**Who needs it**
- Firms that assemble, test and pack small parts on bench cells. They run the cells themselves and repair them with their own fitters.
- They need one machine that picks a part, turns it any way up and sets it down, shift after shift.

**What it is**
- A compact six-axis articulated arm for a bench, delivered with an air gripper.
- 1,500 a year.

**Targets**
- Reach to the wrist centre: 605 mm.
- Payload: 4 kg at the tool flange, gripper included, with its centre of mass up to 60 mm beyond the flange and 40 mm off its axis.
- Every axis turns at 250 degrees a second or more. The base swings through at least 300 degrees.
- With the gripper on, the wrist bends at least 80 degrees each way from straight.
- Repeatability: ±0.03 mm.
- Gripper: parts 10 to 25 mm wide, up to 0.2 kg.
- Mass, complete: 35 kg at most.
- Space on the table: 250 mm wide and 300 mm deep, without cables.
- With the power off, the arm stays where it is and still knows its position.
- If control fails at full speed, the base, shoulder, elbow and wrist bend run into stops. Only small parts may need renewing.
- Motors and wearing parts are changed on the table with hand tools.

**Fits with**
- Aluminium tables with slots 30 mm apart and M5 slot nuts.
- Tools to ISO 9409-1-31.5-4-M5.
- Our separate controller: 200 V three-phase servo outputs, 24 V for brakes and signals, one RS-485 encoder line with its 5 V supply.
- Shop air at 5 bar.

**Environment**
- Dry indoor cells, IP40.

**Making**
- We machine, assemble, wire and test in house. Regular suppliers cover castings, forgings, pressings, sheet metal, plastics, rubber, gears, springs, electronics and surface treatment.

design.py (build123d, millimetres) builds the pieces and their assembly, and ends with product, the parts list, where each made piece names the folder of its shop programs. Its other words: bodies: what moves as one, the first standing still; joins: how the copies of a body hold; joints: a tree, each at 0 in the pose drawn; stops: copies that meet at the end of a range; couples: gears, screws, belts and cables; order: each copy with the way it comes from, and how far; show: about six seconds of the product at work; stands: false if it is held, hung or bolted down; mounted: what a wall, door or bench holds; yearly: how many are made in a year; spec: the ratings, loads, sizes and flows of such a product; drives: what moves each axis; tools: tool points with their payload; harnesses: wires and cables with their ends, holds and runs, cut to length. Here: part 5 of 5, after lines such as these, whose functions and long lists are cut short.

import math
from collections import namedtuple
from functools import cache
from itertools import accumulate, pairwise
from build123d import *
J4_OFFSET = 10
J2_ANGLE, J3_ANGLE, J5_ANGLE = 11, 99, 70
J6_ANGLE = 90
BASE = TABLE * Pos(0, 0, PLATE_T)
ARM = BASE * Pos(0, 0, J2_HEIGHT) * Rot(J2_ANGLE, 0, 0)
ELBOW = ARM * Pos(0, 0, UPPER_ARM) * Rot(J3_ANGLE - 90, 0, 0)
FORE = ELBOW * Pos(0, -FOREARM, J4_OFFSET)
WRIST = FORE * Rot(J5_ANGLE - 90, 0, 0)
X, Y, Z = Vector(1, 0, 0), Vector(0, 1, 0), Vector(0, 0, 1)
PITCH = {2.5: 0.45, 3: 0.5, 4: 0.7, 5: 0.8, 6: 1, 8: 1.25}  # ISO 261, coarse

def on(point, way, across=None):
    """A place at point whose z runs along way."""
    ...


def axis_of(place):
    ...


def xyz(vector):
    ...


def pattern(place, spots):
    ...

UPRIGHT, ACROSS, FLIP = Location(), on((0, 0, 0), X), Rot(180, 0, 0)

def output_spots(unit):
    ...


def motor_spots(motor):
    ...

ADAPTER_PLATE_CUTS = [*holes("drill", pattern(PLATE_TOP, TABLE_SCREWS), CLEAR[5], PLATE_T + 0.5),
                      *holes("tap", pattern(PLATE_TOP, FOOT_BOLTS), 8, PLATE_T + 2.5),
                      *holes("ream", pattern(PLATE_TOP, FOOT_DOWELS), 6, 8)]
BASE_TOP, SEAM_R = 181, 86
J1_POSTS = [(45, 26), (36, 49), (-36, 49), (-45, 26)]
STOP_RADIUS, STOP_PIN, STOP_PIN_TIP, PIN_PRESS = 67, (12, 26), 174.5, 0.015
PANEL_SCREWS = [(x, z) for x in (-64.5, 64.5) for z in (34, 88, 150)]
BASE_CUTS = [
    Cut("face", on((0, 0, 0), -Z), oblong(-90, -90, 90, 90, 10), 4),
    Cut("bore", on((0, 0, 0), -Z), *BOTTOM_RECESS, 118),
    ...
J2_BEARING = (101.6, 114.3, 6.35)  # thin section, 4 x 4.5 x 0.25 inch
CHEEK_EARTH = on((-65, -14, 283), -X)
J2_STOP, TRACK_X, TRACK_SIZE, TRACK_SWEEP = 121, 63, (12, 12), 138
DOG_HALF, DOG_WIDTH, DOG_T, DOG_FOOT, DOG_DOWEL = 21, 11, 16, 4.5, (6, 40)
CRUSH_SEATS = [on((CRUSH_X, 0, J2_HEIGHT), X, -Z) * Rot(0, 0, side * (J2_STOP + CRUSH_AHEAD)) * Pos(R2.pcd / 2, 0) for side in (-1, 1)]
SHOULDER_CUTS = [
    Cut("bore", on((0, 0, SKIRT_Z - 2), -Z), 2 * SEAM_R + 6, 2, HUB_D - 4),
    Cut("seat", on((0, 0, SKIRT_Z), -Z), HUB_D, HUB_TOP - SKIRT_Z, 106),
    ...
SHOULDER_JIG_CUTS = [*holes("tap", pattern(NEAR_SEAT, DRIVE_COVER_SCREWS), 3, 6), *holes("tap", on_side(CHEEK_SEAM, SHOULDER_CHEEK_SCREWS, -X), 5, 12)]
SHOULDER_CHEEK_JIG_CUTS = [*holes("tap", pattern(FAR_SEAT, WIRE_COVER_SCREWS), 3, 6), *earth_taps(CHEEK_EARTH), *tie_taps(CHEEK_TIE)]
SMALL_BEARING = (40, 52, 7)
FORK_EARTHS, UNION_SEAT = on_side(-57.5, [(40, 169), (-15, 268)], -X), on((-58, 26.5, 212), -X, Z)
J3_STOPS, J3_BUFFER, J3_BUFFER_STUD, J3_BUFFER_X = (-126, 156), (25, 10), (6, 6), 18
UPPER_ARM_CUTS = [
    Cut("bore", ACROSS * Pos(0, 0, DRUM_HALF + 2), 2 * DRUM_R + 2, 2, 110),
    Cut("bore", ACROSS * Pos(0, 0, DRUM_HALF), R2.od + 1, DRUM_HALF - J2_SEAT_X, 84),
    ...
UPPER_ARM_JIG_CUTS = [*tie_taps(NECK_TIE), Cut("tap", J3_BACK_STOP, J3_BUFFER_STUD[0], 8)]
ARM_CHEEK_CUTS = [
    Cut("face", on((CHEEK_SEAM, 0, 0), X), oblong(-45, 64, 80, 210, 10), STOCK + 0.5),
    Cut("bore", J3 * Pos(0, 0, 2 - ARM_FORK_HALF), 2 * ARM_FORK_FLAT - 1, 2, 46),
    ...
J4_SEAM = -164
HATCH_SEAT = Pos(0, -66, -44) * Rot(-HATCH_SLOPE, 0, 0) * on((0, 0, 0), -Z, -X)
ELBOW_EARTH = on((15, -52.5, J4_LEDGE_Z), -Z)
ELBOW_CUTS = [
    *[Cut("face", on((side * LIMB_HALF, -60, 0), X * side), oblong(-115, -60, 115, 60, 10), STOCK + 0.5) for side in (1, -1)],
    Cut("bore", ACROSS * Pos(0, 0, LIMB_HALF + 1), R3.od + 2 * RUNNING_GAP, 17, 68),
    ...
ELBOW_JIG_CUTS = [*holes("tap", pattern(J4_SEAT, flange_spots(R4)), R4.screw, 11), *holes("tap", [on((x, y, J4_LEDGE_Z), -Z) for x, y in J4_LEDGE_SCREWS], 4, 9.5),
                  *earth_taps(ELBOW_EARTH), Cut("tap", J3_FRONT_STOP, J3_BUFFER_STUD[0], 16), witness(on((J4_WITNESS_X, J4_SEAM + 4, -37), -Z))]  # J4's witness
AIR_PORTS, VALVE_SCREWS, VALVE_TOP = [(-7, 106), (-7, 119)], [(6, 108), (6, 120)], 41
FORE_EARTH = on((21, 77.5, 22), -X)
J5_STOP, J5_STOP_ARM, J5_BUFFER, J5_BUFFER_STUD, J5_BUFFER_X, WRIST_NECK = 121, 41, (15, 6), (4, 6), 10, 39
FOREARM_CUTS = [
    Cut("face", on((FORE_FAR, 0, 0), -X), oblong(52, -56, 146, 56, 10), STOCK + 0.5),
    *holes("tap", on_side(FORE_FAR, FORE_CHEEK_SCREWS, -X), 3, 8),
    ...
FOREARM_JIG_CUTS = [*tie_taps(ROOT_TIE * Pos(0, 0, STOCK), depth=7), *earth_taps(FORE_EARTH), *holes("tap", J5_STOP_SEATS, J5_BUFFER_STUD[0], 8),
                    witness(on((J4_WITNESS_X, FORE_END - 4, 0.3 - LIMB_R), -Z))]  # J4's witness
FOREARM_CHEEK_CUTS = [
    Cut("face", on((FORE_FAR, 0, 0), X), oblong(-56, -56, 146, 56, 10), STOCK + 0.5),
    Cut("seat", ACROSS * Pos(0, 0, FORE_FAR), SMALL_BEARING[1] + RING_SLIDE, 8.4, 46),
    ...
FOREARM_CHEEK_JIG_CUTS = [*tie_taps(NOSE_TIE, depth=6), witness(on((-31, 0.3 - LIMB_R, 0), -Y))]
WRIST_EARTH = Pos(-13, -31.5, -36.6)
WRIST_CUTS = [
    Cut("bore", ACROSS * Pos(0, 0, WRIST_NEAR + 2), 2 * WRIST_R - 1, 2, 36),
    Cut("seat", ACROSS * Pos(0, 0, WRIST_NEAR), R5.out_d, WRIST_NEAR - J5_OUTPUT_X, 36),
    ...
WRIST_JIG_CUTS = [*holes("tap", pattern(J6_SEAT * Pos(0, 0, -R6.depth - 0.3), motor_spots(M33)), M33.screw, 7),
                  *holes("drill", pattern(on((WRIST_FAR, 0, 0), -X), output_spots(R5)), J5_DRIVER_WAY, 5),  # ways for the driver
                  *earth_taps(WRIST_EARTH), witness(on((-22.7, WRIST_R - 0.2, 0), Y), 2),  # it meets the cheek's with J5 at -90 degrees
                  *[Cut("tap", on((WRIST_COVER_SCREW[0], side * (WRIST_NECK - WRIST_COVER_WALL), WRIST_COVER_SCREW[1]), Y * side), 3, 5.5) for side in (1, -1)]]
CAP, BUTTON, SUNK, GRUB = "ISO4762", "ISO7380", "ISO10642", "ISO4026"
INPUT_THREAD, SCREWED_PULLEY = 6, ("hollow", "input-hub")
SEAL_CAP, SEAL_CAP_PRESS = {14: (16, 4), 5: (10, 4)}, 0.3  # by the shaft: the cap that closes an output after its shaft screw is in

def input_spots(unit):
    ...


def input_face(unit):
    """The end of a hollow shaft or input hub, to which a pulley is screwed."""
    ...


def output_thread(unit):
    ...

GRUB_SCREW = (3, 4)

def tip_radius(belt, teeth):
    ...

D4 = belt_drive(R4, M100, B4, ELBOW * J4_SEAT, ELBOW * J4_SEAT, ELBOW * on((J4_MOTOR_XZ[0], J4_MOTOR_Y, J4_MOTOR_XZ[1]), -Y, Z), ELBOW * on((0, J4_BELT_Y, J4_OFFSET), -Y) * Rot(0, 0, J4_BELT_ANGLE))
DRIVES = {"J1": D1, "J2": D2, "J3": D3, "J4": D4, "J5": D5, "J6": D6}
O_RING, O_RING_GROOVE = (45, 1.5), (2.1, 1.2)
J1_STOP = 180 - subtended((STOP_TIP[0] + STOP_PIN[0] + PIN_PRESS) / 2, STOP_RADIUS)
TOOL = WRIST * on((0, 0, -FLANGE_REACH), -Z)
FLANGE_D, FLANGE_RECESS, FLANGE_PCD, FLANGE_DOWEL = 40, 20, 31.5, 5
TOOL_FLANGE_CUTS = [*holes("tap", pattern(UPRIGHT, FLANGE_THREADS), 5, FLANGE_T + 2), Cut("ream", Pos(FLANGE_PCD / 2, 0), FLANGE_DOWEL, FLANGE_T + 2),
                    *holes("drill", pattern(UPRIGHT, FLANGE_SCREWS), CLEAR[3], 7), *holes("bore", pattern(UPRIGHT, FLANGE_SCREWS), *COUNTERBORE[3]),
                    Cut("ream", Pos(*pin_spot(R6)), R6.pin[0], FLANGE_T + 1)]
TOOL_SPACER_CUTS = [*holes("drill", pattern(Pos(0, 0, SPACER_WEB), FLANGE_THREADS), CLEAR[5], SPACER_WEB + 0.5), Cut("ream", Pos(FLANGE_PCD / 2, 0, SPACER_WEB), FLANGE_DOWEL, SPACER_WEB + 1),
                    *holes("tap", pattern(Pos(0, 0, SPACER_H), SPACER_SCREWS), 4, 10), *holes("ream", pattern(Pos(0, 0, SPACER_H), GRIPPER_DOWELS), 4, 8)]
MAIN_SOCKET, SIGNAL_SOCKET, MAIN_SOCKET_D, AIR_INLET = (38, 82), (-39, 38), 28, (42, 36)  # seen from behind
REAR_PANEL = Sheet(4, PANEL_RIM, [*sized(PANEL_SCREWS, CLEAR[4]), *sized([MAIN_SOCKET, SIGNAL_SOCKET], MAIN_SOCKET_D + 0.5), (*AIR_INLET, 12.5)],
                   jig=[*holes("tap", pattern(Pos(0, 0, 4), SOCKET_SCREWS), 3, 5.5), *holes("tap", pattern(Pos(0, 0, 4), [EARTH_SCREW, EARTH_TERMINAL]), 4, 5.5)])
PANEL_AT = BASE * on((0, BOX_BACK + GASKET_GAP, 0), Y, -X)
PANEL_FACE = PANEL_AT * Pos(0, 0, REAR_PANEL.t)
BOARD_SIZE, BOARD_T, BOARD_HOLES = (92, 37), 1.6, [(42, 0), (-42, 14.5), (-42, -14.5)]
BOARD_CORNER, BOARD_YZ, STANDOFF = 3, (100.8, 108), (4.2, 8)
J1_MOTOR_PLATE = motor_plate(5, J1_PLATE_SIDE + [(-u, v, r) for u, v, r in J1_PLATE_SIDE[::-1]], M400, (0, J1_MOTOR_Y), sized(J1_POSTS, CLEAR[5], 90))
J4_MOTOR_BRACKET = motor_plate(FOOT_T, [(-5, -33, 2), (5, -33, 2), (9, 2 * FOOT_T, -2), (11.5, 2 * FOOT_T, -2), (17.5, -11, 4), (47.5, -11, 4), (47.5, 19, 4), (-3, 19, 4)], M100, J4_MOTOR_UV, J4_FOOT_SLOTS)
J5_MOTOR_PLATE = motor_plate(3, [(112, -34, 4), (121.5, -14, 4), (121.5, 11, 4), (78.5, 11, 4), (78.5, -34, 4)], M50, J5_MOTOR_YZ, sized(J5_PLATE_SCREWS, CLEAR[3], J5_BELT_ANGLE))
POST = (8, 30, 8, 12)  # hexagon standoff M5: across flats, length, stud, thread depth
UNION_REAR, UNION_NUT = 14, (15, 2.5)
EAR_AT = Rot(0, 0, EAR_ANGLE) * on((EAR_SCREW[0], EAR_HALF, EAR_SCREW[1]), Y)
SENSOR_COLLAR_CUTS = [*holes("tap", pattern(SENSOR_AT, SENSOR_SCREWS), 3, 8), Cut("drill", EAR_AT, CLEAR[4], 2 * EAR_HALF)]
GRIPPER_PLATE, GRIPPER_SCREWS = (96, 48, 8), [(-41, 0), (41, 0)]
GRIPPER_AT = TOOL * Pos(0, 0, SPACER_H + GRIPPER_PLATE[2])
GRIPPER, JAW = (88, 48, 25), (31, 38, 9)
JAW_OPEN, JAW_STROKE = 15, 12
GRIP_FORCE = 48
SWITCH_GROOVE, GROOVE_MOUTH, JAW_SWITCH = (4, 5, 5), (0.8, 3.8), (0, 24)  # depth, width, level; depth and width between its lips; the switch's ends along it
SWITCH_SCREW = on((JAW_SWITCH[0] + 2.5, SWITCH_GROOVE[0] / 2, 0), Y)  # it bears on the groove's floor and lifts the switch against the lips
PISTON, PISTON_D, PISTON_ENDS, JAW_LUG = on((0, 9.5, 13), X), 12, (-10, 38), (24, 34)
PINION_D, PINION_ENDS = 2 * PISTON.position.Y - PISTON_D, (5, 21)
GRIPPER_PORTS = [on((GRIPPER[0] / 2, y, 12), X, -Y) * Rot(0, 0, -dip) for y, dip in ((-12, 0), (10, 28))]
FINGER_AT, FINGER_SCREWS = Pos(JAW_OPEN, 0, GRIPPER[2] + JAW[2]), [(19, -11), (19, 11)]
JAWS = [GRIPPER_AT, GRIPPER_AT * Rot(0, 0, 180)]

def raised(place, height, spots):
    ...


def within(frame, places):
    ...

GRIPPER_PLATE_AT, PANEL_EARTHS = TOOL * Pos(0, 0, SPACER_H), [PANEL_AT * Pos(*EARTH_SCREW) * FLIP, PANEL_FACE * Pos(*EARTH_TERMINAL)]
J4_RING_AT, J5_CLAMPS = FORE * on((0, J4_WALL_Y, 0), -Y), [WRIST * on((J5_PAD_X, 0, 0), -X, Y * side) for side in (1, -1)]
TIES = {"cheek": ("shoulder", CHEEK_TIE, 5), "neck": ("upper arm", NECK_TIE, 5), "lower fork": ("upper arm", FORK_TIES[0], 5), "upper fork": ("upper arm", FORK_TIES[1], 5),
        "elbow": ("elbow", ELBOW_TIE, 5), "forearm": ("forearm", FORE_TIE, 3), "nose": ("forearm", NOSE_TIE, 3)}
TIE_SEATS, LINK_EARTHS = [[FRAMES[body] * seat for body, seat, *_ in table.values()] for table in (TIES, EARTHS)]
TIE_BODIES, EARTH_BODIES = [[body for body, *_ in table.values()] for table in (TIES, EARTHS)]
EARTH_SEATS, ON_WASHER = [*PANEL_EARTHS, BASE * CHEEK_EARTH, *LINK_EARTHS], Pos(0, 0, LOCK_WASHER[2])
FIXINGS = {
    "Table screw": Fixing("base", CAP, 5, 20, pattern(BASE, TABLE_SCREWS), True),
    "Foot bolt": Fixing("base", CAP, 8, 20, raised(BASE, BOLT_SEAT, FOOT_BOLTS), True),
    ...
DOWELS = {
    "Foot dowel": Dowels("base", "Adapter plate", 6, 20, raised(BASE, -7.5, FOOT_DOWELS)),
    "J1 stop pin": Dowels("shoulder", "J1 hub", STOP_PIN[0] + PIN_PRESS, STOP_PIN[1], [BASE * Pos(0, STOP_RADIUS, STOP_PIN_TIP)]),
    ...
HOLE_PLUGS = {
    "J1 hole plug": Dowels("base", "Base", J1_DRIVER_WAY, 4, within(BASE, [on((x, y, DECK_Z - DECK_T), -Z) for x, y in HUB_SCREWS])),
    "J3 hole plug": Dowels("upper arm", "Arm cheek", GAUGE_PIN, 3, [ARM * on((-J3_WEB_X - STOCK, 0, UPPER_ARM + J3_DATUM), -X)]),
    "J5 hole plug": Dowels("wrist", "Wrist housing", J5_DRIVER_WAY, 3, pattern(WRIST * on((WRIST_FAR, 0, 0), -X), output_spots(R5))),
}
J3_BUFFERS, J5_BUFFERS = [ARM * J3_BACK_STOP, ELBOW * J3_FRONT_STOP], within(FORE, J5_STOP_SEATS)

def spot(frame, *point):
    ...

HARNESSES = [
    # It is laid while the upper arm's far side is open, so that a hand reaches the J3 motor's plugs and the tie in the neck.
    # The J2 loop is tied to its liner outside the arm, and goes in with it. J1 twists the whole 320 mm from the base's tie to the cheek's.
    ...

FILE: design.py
# ---------------------------------------------------------------- pieces
WHITE, CREAM, BLACK = "#f1f1ec paint", "#e8dfc4", "#121214"


def made(material, finish, *names):
    return {name: {"folder": name.lower().replace(" ", "_"), "material": material, "finish": finish} for name in names}


def thread(at, d, depth, male=False, pitch=0):
    """From the place at, down its -z."""
    return {"male": male, "d": d, "pitch": pitch or PITCH[d], "from": xyz(at.position), "to": xyz((at * Pos(0, 0, -depth)).position)}


def bought(name, material, finish, grams, threads=(), **more):
    return {"bought": name, "material": material, "finish": finish, "grams": grams, "threads": list(threads), **more}


def pulley_piece(belt, teeth, bore, rims="two rims"):
    outside = tip_radius(belt, teeth)
    grams = round(math.pi * (outside ** 2 - bore ** 2 / 4) * (belt.width + 2) * 0.0027)
    return bought(f"timing pulley HTD {belt.pitch}M, {teeth} teeth, {belt.width} mm belt, bore {bore}, keyway, {rims}, no hub", "aluminium", "aluminium", grams,
                  [thread(on((-outside, 0, 0), -X), GRUB_SCREW[0], outside - bore / 2)])


def drive_pieces(joint):
    unit, motor, belt = DRIVES[joint][:3]
    gear = f"sealed strain wave reducer, {unit.form} flanged type, size {unit.size}, {unit.ratio} to 1, {unit.rated} N m, {'shaft' if 'input' in unit.form else 'bore'} {unit.bore}"
    servo = f"AC servo motor {motor.watts} W, 200 V, {motor.amps} A, 6000 rpm, frame {motor.frame}, with 24 V holding brake and 17-bit absolute encoder"
    inputs = pattern(input_face(unit), input_spots(unit)) if unit.form in SCREWED_PULLEY else []
    face = [] if motor.flange else pattern(UPRIGHT, motor_spots(motor))
    pieces = {"circular spline": bought(gear, "steel", "blackened steel", unit.grams[0]),
              "flexspline": bought(gear, "steel", "steel", unit.grams[1], [thread(at, unit.out_screw, output_thread(unit)) for at in raised(UPRIGHT, unit.out_z, output_spots(unit))]),
              "wave generator": bought(gear, "steel", "steel", unit.grams[2], [thread(at, 3, INPUT_THREAD) for at in inputs]),
              "stator": bought(servo, "aluminium", "black paint", motor.grams[0], [thread(at, motor.screw, motor.flange_t) for at in face]),
              "rotor": bought(servo, "steel", "steel", motor.grams[1], [thread(Pos(0, 0, motor.shaft_l), motor.screw, 2.2 * motor.screw)]),
              "brake": bought(servo, "steel", "dark grey paint", motor.grams[2]),
              "encoder": bought(servo, "PBT-GF30", "#a02020 plastic", motor.grams[3])}
    if belt:
        length = belt.teeth * belt.pitch
        pieces["belt"] = bought(f"timing belt round-tooth {belt.pitch} mm, {belt.width} wide, endless, {length} long, {belt.teeth} teeth", "rubber", "black rubber",
                                round(length * belt.width * belt.pitch / 1200), flexible=True)
        pieces["motor pulley"] = pulley_piece(belt, belt.driver, motor.shaft, "one rim" if unit.form == "input-shaft" else "two rims")
    if unit.form == "input-shaft":
        pieces["input pulley"] = pulley_piece(belt, belt.driven, unit.bore)
    return {f"{joint} {name}": piece for name, piece in pieces.items()}


def bearing_pieces(joint, size, kilonewtons, grams):
    name = "thin section bearing {} x {} x {}, radial, {} kN".format(*size, kilonewtons)
    return {f"{joint} bearing {ring} ring": bought(name, "bearing steel", "steel", round(grams * share)) for ring, share in (("inner", 0.35), ("outer", 0.65))}


GRIPPER_NAME = f"rack and pinion parallel air gripper, low profile, two cylinders of bore 12, stroke 24, {GRIP_FORCE} N a finger at 5 bar"
UNION_NAME = "push-in bulkhead union M12x1, 3 mm tube, 10 bar, with nut"
STUD_M5 = [thread(UPRIGHT, 5, 4, True)]
PIECES = {
    # The links are used as cast, without a T6 treatment; the reducers' screws have 1.7 diameters of thread or more in them
    **made("aluminium A356", WHITE, "Base", "Shoulder", "Shoulder cheek", "Upper arm", "Arm cheek", "Elbow housing", "Forearm", "Forearm cheek"),
    **made("aluminium A356", BLACK + " paint", "Wrist housing"),
    **made("ABS", CREAM + " plastic", "Shoulder drive cover", "Shoulder wire cover", "Arm belt cover", "Arm wire cover", "Forearm cover"),
    **made("ABS", BLACK + " plastic", "Wrist cover", "Sensor collar"),
    **made("aluminium 6061-T6", "aluminium", "Adapter plate", "Gripper plate", "J1 input pulley", "J4 input pulley", "J5 input pulley"),
    **made("aluminium 1050-H14", "aluminium", "J2 crush block"),
    **made("aluminium 6063-T6", "aluminium", "Finger"),
    **made("aluminium 6061-T6", BLACK + " paint", "Tool spacer"),
    **made("steel C45", "blackened steel", "J1 hub", "J2 stub", "J3 stub", "J5 stub", "Tool flange", "J2 stop dog"),
    **made("alloy steel 42CrMo4", "blackened steel", "J1 stop bolt"),
    **made("acetal (POM)", "white plastic", "J1 sleeve", "J2 liner", "J4 sleeve"),
    **made("mild steel S235", "zinc steel", "J1 motor plate", "J4 motor bracket", "J5 motor plate", "Bottom plate", "Rear panel"),
    **made("mild steel S235", "blackened steel", "Lead bracket"),
    **made("steel C45", "zinc steel", "J2 clamp ring", "J3 clamp ring", "J4 clamp ring", "J5 clamp plate"),
    **made("steel DC01", CREAM + " paint", "Side plate"),
    **made("steel DC01", WHITE, "Hatch lid"),
    **made("aluminium 5052-H32", "aluminium", "Elbow cap"),
    **made("foam", "black foam", "Panel gasket"),
    **made("FR4", "green", "Encoder board"),
    **{name: piece for joint in DRIVES for name, piece in drive_pieces(joint).items()},
    **bearing_pieces("J2", J2_BEARING, 4.7, 86), **bearing_pieces("J3", SMALL_BEARING, 3.4, 33), **bearing_pieces("J5", SMALL_BEARING, 3.4, 33),
    "J1 O-ring": {"bought": "ORING {}x{}".format(*O_RING)},
    "Board standoff": {"bought": f"STANDOFF M3x{STANDOFF[1]}"},
    "Collar nut": {"bought": "ISO10511 M4"},
    "J1 motor post": bought("male-female hexagon standoff M5 x 30 + 8, 8 across flats, steel", "steel", "zinc steel", 13, [thread(UPRIGHT, 5, POST[2], True), thread(Pos(0, 0, POST[1]), 5, POST[3])]),
    **{f"{joint} stop buffer": bought("polyurethane stop buffer {} x {}, 90 Shore A, with stud M{} x {}".format(*size, *stud), "TPE", "black plastic", grams, [thread(UPRIGHT, *stud, True)])
       for joint, size, stud, grams in (("J3", J3_BUFFER, J3_BUFFER_STUD, 10), ("J5", J5_BUFFER, J5_BUFFER_STUD, 2.5))},
    **{f"{joint} sealing cap": bought("sealing cap VK {} x {}, NBR on steel".format(*SEAL_CAP[DRIVES[joint].unit.bore]), "rubber", "black rubber", grams) for joint, grams in (("J2", 1.3), ("J6", 0.6))},
    "Tie mount": bought("screw-on cable tie saddle mount 12 x 8, M3, for ties to 3.6 wide", "PA6", "white plastic", 0.3),
    "Hose union": bought("push-in straight union, 3 mm tube, with fixing lug, 10 bar", "PBT-GF30", "black plastic", 3),
    "Jaw switch": bought("magnetic cylinder switch for a 5 mm T-groove, two-wire, 24 V, with lead", "PBT-GF30", "black plastic", 1, [thread(SWITCH_SCREW, 2.5, SWITCH_GROOVE[0])]),
    "Gasket spacer": bought("shim washer DIN 988 4 x 8 x 1", "steel", "steel", 0.29),
    "Earth lock washer": bought("serrated lock washer DIN 6798 A 4.3", "spring steel", "zinc steel", 0.12),
    "Main socket": bought("circular flange socket, shell 20, 28 crimp contacts of size 16, 500 V, 13 A", "aluminium", "nickel", 60),
    "Signal socket": bought("circular flange socket, shell 20, 41 crimp contacts of size 20, 250 V, 5 A, screened, keyed apart", "aluminium", "nickel", 55),
    "Air inlet": bought(UNION_NAME, "brass", "nickel", 16, [thread(UPRIGHT, 12, UNION_REAR, True, 1)]),
    "Air inlet nut": bought("bulkhead nut M12x1, 15 across flats", "brass", "nickel", 2, [thread(Pos(0, 0, UNION_NUT[1]), 12, UNION_NUT[1], pitch=1)]),
    "Gripper valve": bought("pneumatic solenoid valve 5/2, M5, 24 V DC, 0.4 W, two coils, 7 bar", "aluminium", "grey plastic", 40,
                            [thread(at, d, deep) for spots, d, deep in ((AIR_PORTS, 5, 5), (VALVE_SCREWS, 3, 6.5)) for at in raised(UPRIGHT, VALVE_TOP, spots)]),
    "Air elbow": bought("push-in elbow M5, 4 mm tube, swivelling, long hexagon, 10 bar", "brass", "black plastic", 6, STUD_M5),
    "Speed controller": bought("elbow speed controller M5, 4 mm tube, meter-out, swivelling, 10 bar", "brass", "#cfcfc6 plastic", 7, STUD_M5),
    "Tool socket": bought("circular flange socket, shell 14, 10 contacts, 60 V, 3 A, push-pull latch", "PBT-GF30", "black plastic", 7),
    "Tool plug": bought("angled circular cable plug, shell 14, 10 contacts, 60 V, 3 A, push-pull latch", "PBT-GF30", "black plastic", 16),
    "Part sensor": bought("miniature diffuse photoelectric sensor, 24 V, 30 mA, PNP, with lead", "PBT-GF30", "black plastic", 12),
    "Gripper body": bought(GRIPPER_NAME, "aluminium", "aluminium", 260, [*[thread(at, 5, 5) for at in GRIPPER_PORTS], *[thread(at, 4, 7) for at in pattern(FLIP, GRIPPER_SCREWS)]]),
    "Gripper pinion": bought(GRIPPER_NAME, "steel", "steel", 3),
    **dict.fromkeys(["Near jaw", "Far jaw"], bought(GRIPPER_NAME, "stainless steel", "stainless steel", 80, [thread(at, 4, JAW[2] - 0.4) for at in pattern(FINGER_AT, FINGER_SCREWS)])),

    **{name: {"bought": f"{fixing.norm} M{fixing.d}x{fixing.length}", "finish": "blackened steel" if fixing.norm == CAP and not fixing.washer else "stainless steel"}
       for name, fixing in FIXINGS.items()},
    **{f"{name} washer": {"bought": f"ISO7089 M{fixing.d}"} for name, fixing in FIXINGS.items() if fixing.washer},
    **{name: {"bought": f"ISO2338 {pins.d}x{pins.length}"} for name, pins in DOWELS.items()},
    **{name: bought(f"push-in rubber plug, headless, for a {plug.d} mm hole, {plug.length} long", "rubber", "black rubber", round(math.pi * plug.d ** 2 / 4 * plug.length * 0.0012, 2))
       for name, plug in HOLE_PLUGS.items()},
    **{name: bought("hardened dowel pin {} m6 x {}, steel, ISO 8734".format(*size), "bearing steel", "steel", grams)
       for name, size, grams in (("J1 stop pin", STOP_PIN, 23), ("J2 dog dowel", DOG_DOWEL, 8.8))},
}
TAPPED = {"Adapter plate": ADAPTER_PLATE_CUTS, "Base": BASE_CUTS, "Shoulder": SHOULDER_CUTS + SHOULDER_JIG_CUTS, "Shoulder cheek": SHOULDER_CHEEK_JIG_CUTS,
          "Upper arm": UPPER_ARM_CUTS + UPPER_ARM_JIG_CUTS, "Arm cheek": ARM_CHEEK_CUTS, "Elbow housing": ELBOW_CUTS + ELBOW_JIG_CUTS,
          "Forearm": FOREARM_CUTS + FOREARM_JIG_CUTS, "Forearm cheek": FOREARM_CHEEK_CUTS + FOREARM_CHEEK_JIG_CUTS,
          "Wrist housing": WRIST_CUTS + WRIST_JIG_CUTS, "Tool flange": TOOL_FLANGE_CUTS, "Tool spacer": TOOL_SPACER_CUTS, "Sensor collar": SENSOR_COLLAR_CUTS,
          "Rear panel": REAR_PANEL.jig, "J1 motor plate": J1_MOTOR_PLATE.jig, "J4 motor bracket": J4_MOTOR_BRACKET.jig, "J5 motor plate": J5_MOTOR_PLATE.jig}
for name, cuts in TAPPED.items():  # a through thread is listed as deep as its tap runs
    PIECES[name]["threads"] = [thread(cut.at, cut.size, cut.depth) for cut in cuts if cut.kind == "tap"]

# ---------------------------------------------------------------- bodies and joints
COUNT = {"Board standoff": len(BOARD_HOLES), "J1 motor post": len(J1_POSTS), "Gasket spacer": len(PANEL_SCREWS),
         "Forearm cover": 2, "Air elbow": 2, "Speed controller": 2, "Finger": 2,
         "Tie mount": len(TIES), "Earth lock washer": len(EARTH_SEATS), "J2 crush block": len(CRUSH_SEATS), "J5 clamp plate": len(J5_CLAMPS), "J3 stop buffer": len(J3_BUFFERS), "J5 stop buffer": len(J5_BUFFERS),
         **{name + tail: len(group.places) for name, group in {**FIXINGS, **DOWELS, **HOLE_PLUGS}.items() for tail in ("", " washer")}}


def copies(*names):
    return [f"{name}-{k + 1}" for name in names for k in range(COUNT.get(name, 1))]


def parts(joint, *names):
    return [f"{joint} {name}" for name in names]


def standing(joint):
    """The parts of a drive that stand still in the link which carries it."""
    return parts(joint, "circular spline", "stator", "brake", "encoder", *["belt"] * bool(DRIVES[joint].belt))


def rings(joint):
    return parts(joint, "bearing inner ring", "bearing outer ring")


BODIES = {
    "base": copies("Base"),
    "shoulder": copies("Shoulder", "Shoulder cheek", "Shoulder drive cover", "Shoulder wire cover", "J1 hub", "J1 O-ring", "J1 sleeve", "J1 flexspline",
                       *parts("J2", "flexspline", "sealing cap", "clamp ring", "crush block", "bearing outer ring")),
    "upper arm": copies("Upper arm", "Arm cheek", "Arm belt cover", "Arm wire cover", "Hose union", *parts("J2", "stub", "liner", "stop dog", "bearing inner ring"), "J3 bearing outer ring",
                        *standing("J2"), *standing("J3")),
    "elbow": copies("Elbow housing", "Elbow cap", "Hatch lid", *parts("J3", "stub", "flexspline", "clamp ring", "bearing inner ring"), "J4 motor bracket", *standing("J4")),
    "forearm": copies("Forearm", "Forearm cheek", "Forearm cover", "J4 sleeve", "J4 flexspline", "J4 clamp ring", "J5 motor plate", "J5 bearing outer ring", "J5 stop buffer", *standing("J5"),
                      "Gripper valve", "Air elbow", "Tool socket", "Tool plug"),
    "wrist": copies("Wrist housing", "Wrist cover", "Lead bracket", *parts("J5", "flexspline", "clamp plate", "stub", "bearing inner ring"), *standing("J6")),
    "tool": copies("Tool flange", "J6 flexspline", "J6 sealing cap", "Tool spacer", "Sensor collar", "Collar nut", "Part sensor", "Gripper plate", "Gripper body", "Jaw switch", "Speed controller"),
    "near jaw": ["Near jaw-1", "Finger-1"],
    "far jaw": ["Far jaw-1", "Finger-2"],
    "pinion": ["Gripper pinion-1"],
}
# the link before and after, the one that carries the drive, the axis, the angle as drawn, the range from the upright pose, degrees a second
RobotAxis = namedtuple("RobotAxis", "on moves carrier place angle low high speed")
AXES = {"J1": RobotAxis("base", "shoulder", "base", BASE * Pos(0, 0, BASE_TOP), 0, -170, 170, 425),
        "J2": RobotAxis("shoulder", "upper arm", "upper arm", ARM * ACROSS, J2_ANGLE, -120, 120, 283),
        "J3": RobotAxis("upper arm", "elbow", "upper arm", ELBOW * ACROSS, J3_ANGLE, -125, 155, 309),
        "J4": RobotAxis("elbow", "forearm", "elbow", ELBOW * on((0, J4_SEAM, J4_OFFSET), -Y), 0, -270, 270, 425),
        "J5": RobotAxis("forearm", "wrist", "forearm", WRIST * ACROSS, J5_ANGLE, -120, 120, 327),
        "J6": RobotAxis("wrist", "tool", "wrist", TOOL, J6_ANGLE, -360, 360, 680)}
# The controller's soft limit that is released with this gripper keeps its collar off the tool plug.
TOOL_LIMITS = {"J5": (-90, 120)}
JOINTS, COUPLES, MOTORS = [], [], []


def hinge(name, fixed, moving, place, **more):
    return {"name": name, "type": "hinge", "on": fixed, "moves": moving, "at": xyz(place.position), "axis": xyz(axis_of(place)), **more}


for joint, axis in AXES.items():
    drive, rotor = DRIVES[joint], f"{joint} rotor"
    shaft = f"{joint} input" if drive.belt else rotor
    way = axis_of(axis.place)
    JOINTS += [hinge(joint, axis.on, axis.moves, axis.place, range=[axis.low - axis.angle, axis.high - axis.angle]), hinge(rotor, axis.carrier, rotor, on(drive.stator.position, way))]
    COUPLES.append({"follows": shaft, "drive": joint, "ratio": drive.unit.ratio * (1 if axis.carrier == axis.moves else -1),
                    "between": copies(*parts(joint, "wave generator", "flexspline")), "unit": True})
    MOTORS.append({"joint": joint, "by": copies(*parts(joint, "stator", "rotor")), "rated": drive.unit.rated, "peak": drive.unit.peak, "speed": axis.speed, "brake": True})
    BODIES[rotor] = copies(*parts(joint, "rotor", "motor pulley" if drive.belt else "wave generator"))
    if drive.belt:
        BODIES[shaft] = copies(*parts(joint, "wave generator", "input pulley"))
        JOINTS.append(hinge(shaft, axis.carrier, shaft, on(drive.housing.position, way)))
        COUPLES.append({"follows": rotor, "drive": shaft, "between": copies(*parts(joint, "motor pulley", "input pulley")), "belt": f"{joint} belt-1"})
for side, at in zip(("near jaw", "far jaw"), JAWS):
    JOINTS.append({**hinge(side, "tool", side, at * PISTON * FLIP, range=[0, JAW_STROKE]), "type": "slide"})
JOINTS.append(hinge("pinion", "tool", "pinion", GRIPPER_AT))
COUPLES += [{"follows": "pinion", "drive": "near jaw", "ratio": math.degrees(2 / PINION_D), "between": ["Gripper pinion-1", "Near jaw-1"], "unit": True},
            {"follows": "far jaw", "drive": "pinion", "ratio": math.radians(PINION_D / 2), "between": ["Far jaw-1", "Gripper pinion-1"], "unit": True}]
MOTORS.append({"joint": "near jaw", "by": ["Gripper body-1", "Near jaw-1"], "rated": 2 * GRIP_FORCE, "peak": 2 * GRIP_FORCE, "speed": 100})
SPREAD = {"Tie mount": TIE_BODIES, "Earth lock washer": ["base", "base", "shoulder", *EARTH_BODIES], "J3 stop buffer": ["upper arm", "elbow"],
          **{piece: group.body for name, group in {**FIXINGS, **DOWELS, **HOLE_PLUGS}.items() for piece in (name, name + " washer") if piece in PIECES}}
for name, body in SPREAD.items():
    for k, copy in enumerate(copies(name)):
        BODIES[body if isinstance(body, str) else body[k]].append(copy)
# J1 is zeroed against its steel stop, J2 and J3 with a gauge pin, J4 and J5 by their witness holes, and J6 by the flange's dowel hole.
STOPS = [*[{"joint": "J1", "at": side * J1_STOP, "between": ["J1 stop pin-1", "J1 stop bolt-1"]} for side in (-1, 1)],
         *[{"joint": "J2", "at": side * J2_STOP - J2_ANGLE, "between": ["J2 stop dog-1", crush]} for side, crush in zip((-1, 1), copies("J2 crush block"))],
         *[{"joint": "J3", "at": end - J3_ANGLE, "between": [buffer, link]} for end, buffer, link in zip(J3_STOPS, copies("J3 stop buffer"), copies("Elbow housing", "Upper arm"))],
         *[{"joint": "J5", "at": side * J5_STOP - J5_ANGLE, "between": [buffer, "Wrist housing-1"]} for side, buffer in zip((-1, 1), copies("J5 stop buffer"))],
         *[{"joint": "near jaw", "at": end, "between": ["Near jaw-1", "Gripper body-1"]} for end in (0, JAW_STROKE)]]

INNER_RINGS = [("J2 bearing inner ring", "J2 stub"), ("J3 bearing inner ring", "J3 stub"), ("J5 bearing inner ring", "J5 stub")]
PRESSED = [("Board standoff", "Side plate"),  # self-clinching: a head that is not drawn bites into the sheet
           ("Tool plug", "Tool socket"),  # held by its own push-pull latch
           *INNER_RINGS, ("J1 stop bolt", "Base"), ("J5 stub", "Wrist housing"), ("J2 sealing cap", "J2 flexspline"), ("J6 sealing cap", "J6 flexspline"),
           *[(name, pins.host) for name, pins in {**DOWELS, **HOLE_PLUGS}.items()]]
# These light fits are made with retaining compound.
RETAINED = [*INNER_RINGS, ("J1 stop pin", "J1 hub"), ("J1 stop bolt", "Base"), ("J2 dog dowel", "Upper arm"), ("J5 stub", "Wrist housing")]
JOINS = [*[[copy, f"{host}-1", "press"] for name, host in PRESSED for copy in copies(name)], *[[copy, "Shoulder-1", "glue"] for copy in copies("J2 crush block")],
         *[[f"{name}-1", f"{host}-1", "glue"] for name, host in RETAINED],
         ["J2 liner-1", "J2 stub-1", "snap"], ["Sensor collar-1", "Tool spacer-1", "clamp"]]


# ---------------------------------------------------------------- order of assembly
def put(place, travel, *names):
    """These pieces, or a group built aside (@), come down the z of place."""
    return {"put": [copy for name in names for copy in ([name] if name[0] == "@" or name[-1].isdigit() else copies(name))], "from": xyz(axis_of(place)), "travel": travel}


def lead(name, frame, *moves):
    """A way of several straight moves in a link's frame, from the piece's place outward."""
    return {"put": [name], "path": [xyz((frame * Pos(move)).position - frame.position) for move in moves]}


def start(*names):
    return {"put": copies(*names)}


def fasten(*names):
    steps = []
    for name in names:
        group = FIXINGS.get(name) or DOWELS[name]
        for piece in (name + " washer", name):
            for way in dict.fromkeys(tuple(xyz(axis_of(at))) for at in group.places if piece in PIECES):
                steps.append({"put": [copy for copy, at in zip(copies(piece), group.places) if tuple(xyz(axis_of(at))) == way], "from": list(way), "travel": group.length + 2})
    return steps


def screw_down(seat, piece, screw, travel=10):
    return [put(seat, travel, piece), put(seat, travel, screw)]


def fit_mounts(*names):
    return [step for k, (name, at) in enumerate(zip(TIES, TIE_SEATS), 1) if name in names for step in screw_down(at, f"Tie mount-{k}", f"Tie mount screw-{k}")]


def fit_earths(*seats):
    pairs = zip(EARTH_SEATS, copies("Earth lock washer"), copies("Earth screw", "Shoulder earth screw", "Link earth screw"))
    return [step for at, washer, screw in pairs if at in seats for step in screw_down(at, washer, screw)]


def fasten_from_side(name):
    """Upright screws under an overhang."""
    group = FIXINGS[name]
    return [lead(copy, UPRIGHT, (0, 0, group.length + 6), (math.copysign(60, at.position.X), 0, 0))
            for piece in (name + " washer", name) if piece in PIECES for copy, at in zip(copies(piece), group.places)]


def reducer(joint):
    return parts(joint, "circular spline", "flexspline", "wave generator")


def servo(joint):
    return parts(joint, "stator", "rotor", "brake", "encoder")


def close_fork(joint, cheek, travel, *fittings):
    """The cheek gets its small fittings on the bench, and slides over the bearing."""
    return [{"group": f"{joint} cheek", "steps": [start(cheek), *fittings]}, put(FAR, travel, f"@{joint} cheek")]


def motor_group(joint, plate=None):
    at = DRIVES[joint].stator
    mounted = [put(at, 40, plate), *fasten(f"{joint} motor screw")] if plate else []
    return {"group": f"{joint} motor", "steps": [start(*servo(joint)), *mounted, put(at, 40, f"{joint} motor pulley"), *fasten(f"{joint} motor set screw")]}


def reducer_group(joint):
    screw = "pulley screw" if DRIVES[joint].unit.form in SCREWED_PULLEY else "input set screw"
    return {"group": f"{joint} reducer", "steps": [start(*reducer(joint)), put(DRIVES[joint].housing * FLIP, 30, f"{joint} input pulley"), *fasten(f"{joint} {screw}", f"{joint} output dowel")]}


def lay_belt(joint):
    return {"put": [f"{joint} belt-1"], "in_place": "wound"}  # an endless belt, looped over its pulleys by hand while the motor is loose


NEAR, FAR, BELOW, BEHIND = ACROSS, ACROSS * FLIP, FLIP, PANEL_AT
ORDER = [
    start("Base"), put(UPRIGHT, 90, "J1 stop bolt"), put(BELOW, 150, "J1 motor post"),
    reducer_group("J1"), put(UPRIGHT, 80, "@J1 reducer"), *fasten("J1 reducer screw"),
    {"group": "hub", "steps": [start("J1 hub"), *fasten("J1 stop pin"), put(BELOW, 20, "J1 sleeve"), put(BELOW, 80, "J1 O-ring")]},
    put(UPRIGHT, 80, "@hub"), *fasten("J1 output screw"),
    {"group": "shoulder", "steps": [start("Shoulder"), put(NEAR, 30, "J2 crush block"), *fasten("Shoulder dowel")]},
    put(UPRIGHT, 30, "@shoulder"), *fasten("Hub screw"), put(BELOW, 20, "J1 hole plug"),
    motor_group("J1", "J1 motor plate"), put(BEHIND, 140, "@J1 motor"), lay_belt("J1"), *fasten("J1 plate screw"),
    reducer_group("J3"), motor_group("J3"),
    {"group": "upper arm", "steps": [
        start("Upper arm"), *fasten("Arm dowel"), *fit_mounts("neck"), put(J3_BUFFERS[0], 10, "J3 stop buffer-1"), put(FAR, 130, *servo("J2")), *fasten("J2 motor screw"),
        put(NEAR, 60, *reducer("J2")), put(NEAR, 20, "J2 stop dog"), *fasten("J2 dog dowel", "J2 dog screw", "J2 reducer screw", "J2 shaft screw", "J2 output dowel"),
        put(NEAR, 10, "J2 sealing cap"), put(FAR, 40, "J2 stub"), *fasten("J2 stub screw"), put(FAR, 30, *rings("J2")),
        put(FAR, 60, "@J3 reducer"), *fasten("J3 reducer screw"), put(FAR, 130, "@J3 motor"), lay_belt("J3"), *fasten("J3 motor screw")]},
    put(FAR, 150, "@upper arm"), put(NEAR, 20, "J2 clamp ring"), *fasten("J2 output screw"),
    *close_fork("J2", "Shoulder cheek", 60, *fit_mounts("cheek")), *fasten("Shoulder cheek screw"), *fit_earths(BASE * CHEEK_EARTH), put(FAR, 110, "J2 liner"),
    reducer_group("J4"), motor_group("J4", "J4 motor bracket"),
    {"group": "elbow", "steps": [start("Elbow housing"), *fit_mounts("elbow")]},
    put(FAR, 100, "@elbow"), put(FAR, 80, "J3 clamp ring"), *fasten("J3 output screw"), put(J3_BUFFERS[1], 10, "J3 stop buffer-2"),
    put(FAR, 20, "J3 stub"), *fasten("J3 stub screw"), put(FAR, 30, *rings("J3")),
    *close_fork("J3", "Arm cheek", 60, *fit_mounts("lower fork", "upper fork"), *fit_earths(*within(ARM, FORK_EARTHS)), *screw_down(ARM * UNION_SEAT, "Hose union", "Hose union screw")),
    *fasten("Arm cheek screw"),
    lead("@J4 motor", ELBOW, (5.5, 0, 0), (0, 0, -65), (0, -120, 0)),
    put(D4.housing, 80, "@J4 reducer"), *fasten("J4 reducer screw"), lay_belt("J4"), *fasten("J4 bracket screw"), *fit_earths(ELBOW * ELBOW_EARTH),
    {"group": "forearm", "steps": [start("Forearm"), *fasten("Forearm dowel"), *fit_mounts("forearm"), put(D4.housing * FLIP, 20, "J4 sleeve"),
                                   *[put(at, 10, buffer) for at, buffer in zip(J5_BUFFERS, copies("J5 stop buffer"))]]},
    put(D4.housing, 80, "@forearm"), lead("J4 clamp ring-1", FORE, (0, -4, 0), (-60, 0, 0)), *fasten("J4 output screw"),
    lead("Gripper valve-1", FORE, (0, -14, 0), (-60, 0, 0)), *fasten("Valve screw"), put(FORE, 20, "Tool socket"), *fasten("Tool socket screw"), put(FORE, 20, "Air elbow"),
    *fit_earths(FORE * FORE_EARTH),
    reducer_group("J5"), put(NEAR, 40, "@J5 reducer"), *fasten("J5 reducer screw"),
    motor_group("J5", "J5 motor plate"), put(NEAR, 80, "@J5 motor"), lay_belt("J5"), *fasten("J5 plate screw"),
    {"group": "wrist", "steps": [start("Wrist housing"), put(FAR, 30, "J5 stub"), *fit_earths(WRIST * WRIST_EARTH)]}, put(FAR, 80, "@wrist"),
    put(WRIST, 70, "J5 clamp plate"), *fasten("J5 output screw"), put(FAR, 10, "J5 hole plug"), put(FAR, 30, *rings("J5")),
    put(WRIST, 110, *servo("J6")), *fasten("J6 motor screw"), put(TOOL, 30, *reducer("J6")), put(TOOL, 20, "Lead bracket"), *fasten("J6 reducer screw", "J6 shaft screw"),
    {"group": "tool flange", "steps": [start("Tool flange"), put(TOOL * FLIP, 12, "J6 output dowel"), *fasten("Tool dowel")]},
    put(TOOL, 10, "J6 sealing cap"), put(TOOL, 20, "@tool flange"), *fasten("Tool flange screw"),
    *close_fork("J5", "Forearm cheek", 30, *fit_mounts("nose")), *fasten("Forearm cheek screw"),
    {"group": "rear panel", "steps": [
        start("Rear panel"), put(BEHIND, 30, "Main socket", "Signal socket", "Air inlet"), put(BEHIND * FLIP, 30, "Air inlet nut", "Panel gasket"),
        put(BEHIND * FLIP, 10, "Gasket spacer"), *fasten("Main socket screw"), *fit_earths(*PANEL_EARTHS)]},
    put(BEHIND, 40, "@rear panel"), *fasten("Rear panel screw"),
    {"group": "battery door", "steps": [start("Side plate"), put(NEAR, 20, "Board standoff"), put(FAR, 20, "Encoder board"), *fasten("Board screw")]},
    put(NEAR, 50, "@battery door"), *fasten("Side plate screw"), put(BELOW, 20, "Bottom plate"), *fasten("Bottom plate screw"),
    put(ELBOW * HATCH_SEAT, 20, "Hatch lid"), put(ELBOW, 20, "Elbow cap"), lead("Wrist cover-1", WRIST, (0, 0, 12), (0, -0.7, 36), (0, -4, 20), (0, -20, 40)),
    *fasten("Hatch screw", "Elbow cap screw", "Wrist cover screw"),
    put(NEAR, 30, "Shoulder drive cover", "Arm belt cover", "Forearm cover-1"), *fasten("Shoulder drive cover screw", "Arm belt cover screw", "Forearm belt cover screw"),
    put(FAR, 10, "J3 hole plug"), put(FAR, 30, "Shoulder wire cover", "Arm wire cover", "Forearm cover-2"), *fasten("Shoulder wire cover screw", "Arm wire cover screw", "Forearm wire cover screw"),
    {"group": "adapter plate", "steps": [start("Adapter plate"), *fasten("Foot dowel")]}, put(BELOW, 30, "@adapter plate"),
    *fasten_from_side("Foot bolt"), *fasten("Table screw"),
    put(TOOL, 30, "Tool spacer"), *fasten("Spacer screw", "Gripper dowel"),
    {"group": "collar", "steps": [start("Sensor collar"), put(TOOL, 20, "Part sensor"), *fasten("Sensor screw")]},
    put(TOOL, 40, "@collar"), *fasten("Collar screw"), put(TOOL * EAR_AT * FLIP, 10, "Collar nut"),
    put(TOOL, 20, "Gripper plate"), *fasten("Gripper plate screw"), put(TOOL, 20, "Gripper body", "Gripper pinion", "Near jaw", "Far jaw"), *fasten_from_side("Gripper screw"),
    put(TOOL, 20, "Finger"), *fasten("Near finger screw", "Far finger screw"),
    put(NEAR, 50, "Jaw switch"), *fasten("Switch set screw"), put(NEAR, 20, "Speed controller"), put(FORE, 30, "Tool plug"),
]


def pose(seconds, j1, j2, j3, j4, j5, j6, grip):
    return {"move": {"J1": j1, "J2": j2, "J3": j3, "J4": j4, "J5": j5, "J6": j6, "near jaw": grip}, "seconds": seconds}


product = {
    "name": "Compact six-axis arm with air gripper",
    "yearly": 1500,
    "pieces": PIECES, "bodies": BODIES, "joins": JOINS, "joints": JOINTS, "couples": COUPLES, "drives": MOTORS, "harnesses": HARNESSES, "order": ORDER,
    "stops": STOPS,
    "tools": [{"on": "Tool flange-1", "at": xyz(TOOL.position), "payload_kg": 4, "limits": {joint: [end - AXES[joint].angle for end in ends] for joint, ends in TOOL_LIMITS.items()}}],
    "show": [pose(1.2, -50, 30, 12, 0, -42, -30, 0), pose(0.4, -50, 30, 12, 0, -42, -30, 9), pose(1.3, 0, -15, -5, 60, -35, 20, 9),
             pose(1.5, 70, 28, 16, 0, -44, 40, 9), pose(0.4, 70, 28, 16, 0, -44, 40, 0), pose(1.2, 0, 0, 0, 0, 0, 0, 0)],
    "stands": False,
    "mounted": copies("Adapter plate", "Table screw"),
    # 28 kg for the arm, and an estimated 2.5 for plate and tool
    "spec": {"grams": 30500, "volts": 200, "ip": 40, "mates": [["Tool flange-1", f"PCD {FLANGE_PCD}"]],
             "flows": [{"of": "air", "bar": 5, "in": spot(PANEL_FACE, *AIR_INLET, 12), "out": spot(PANEL_FACE, *AIR_INLET, 2 - UNION_REAR), "bore": 2}]},
}
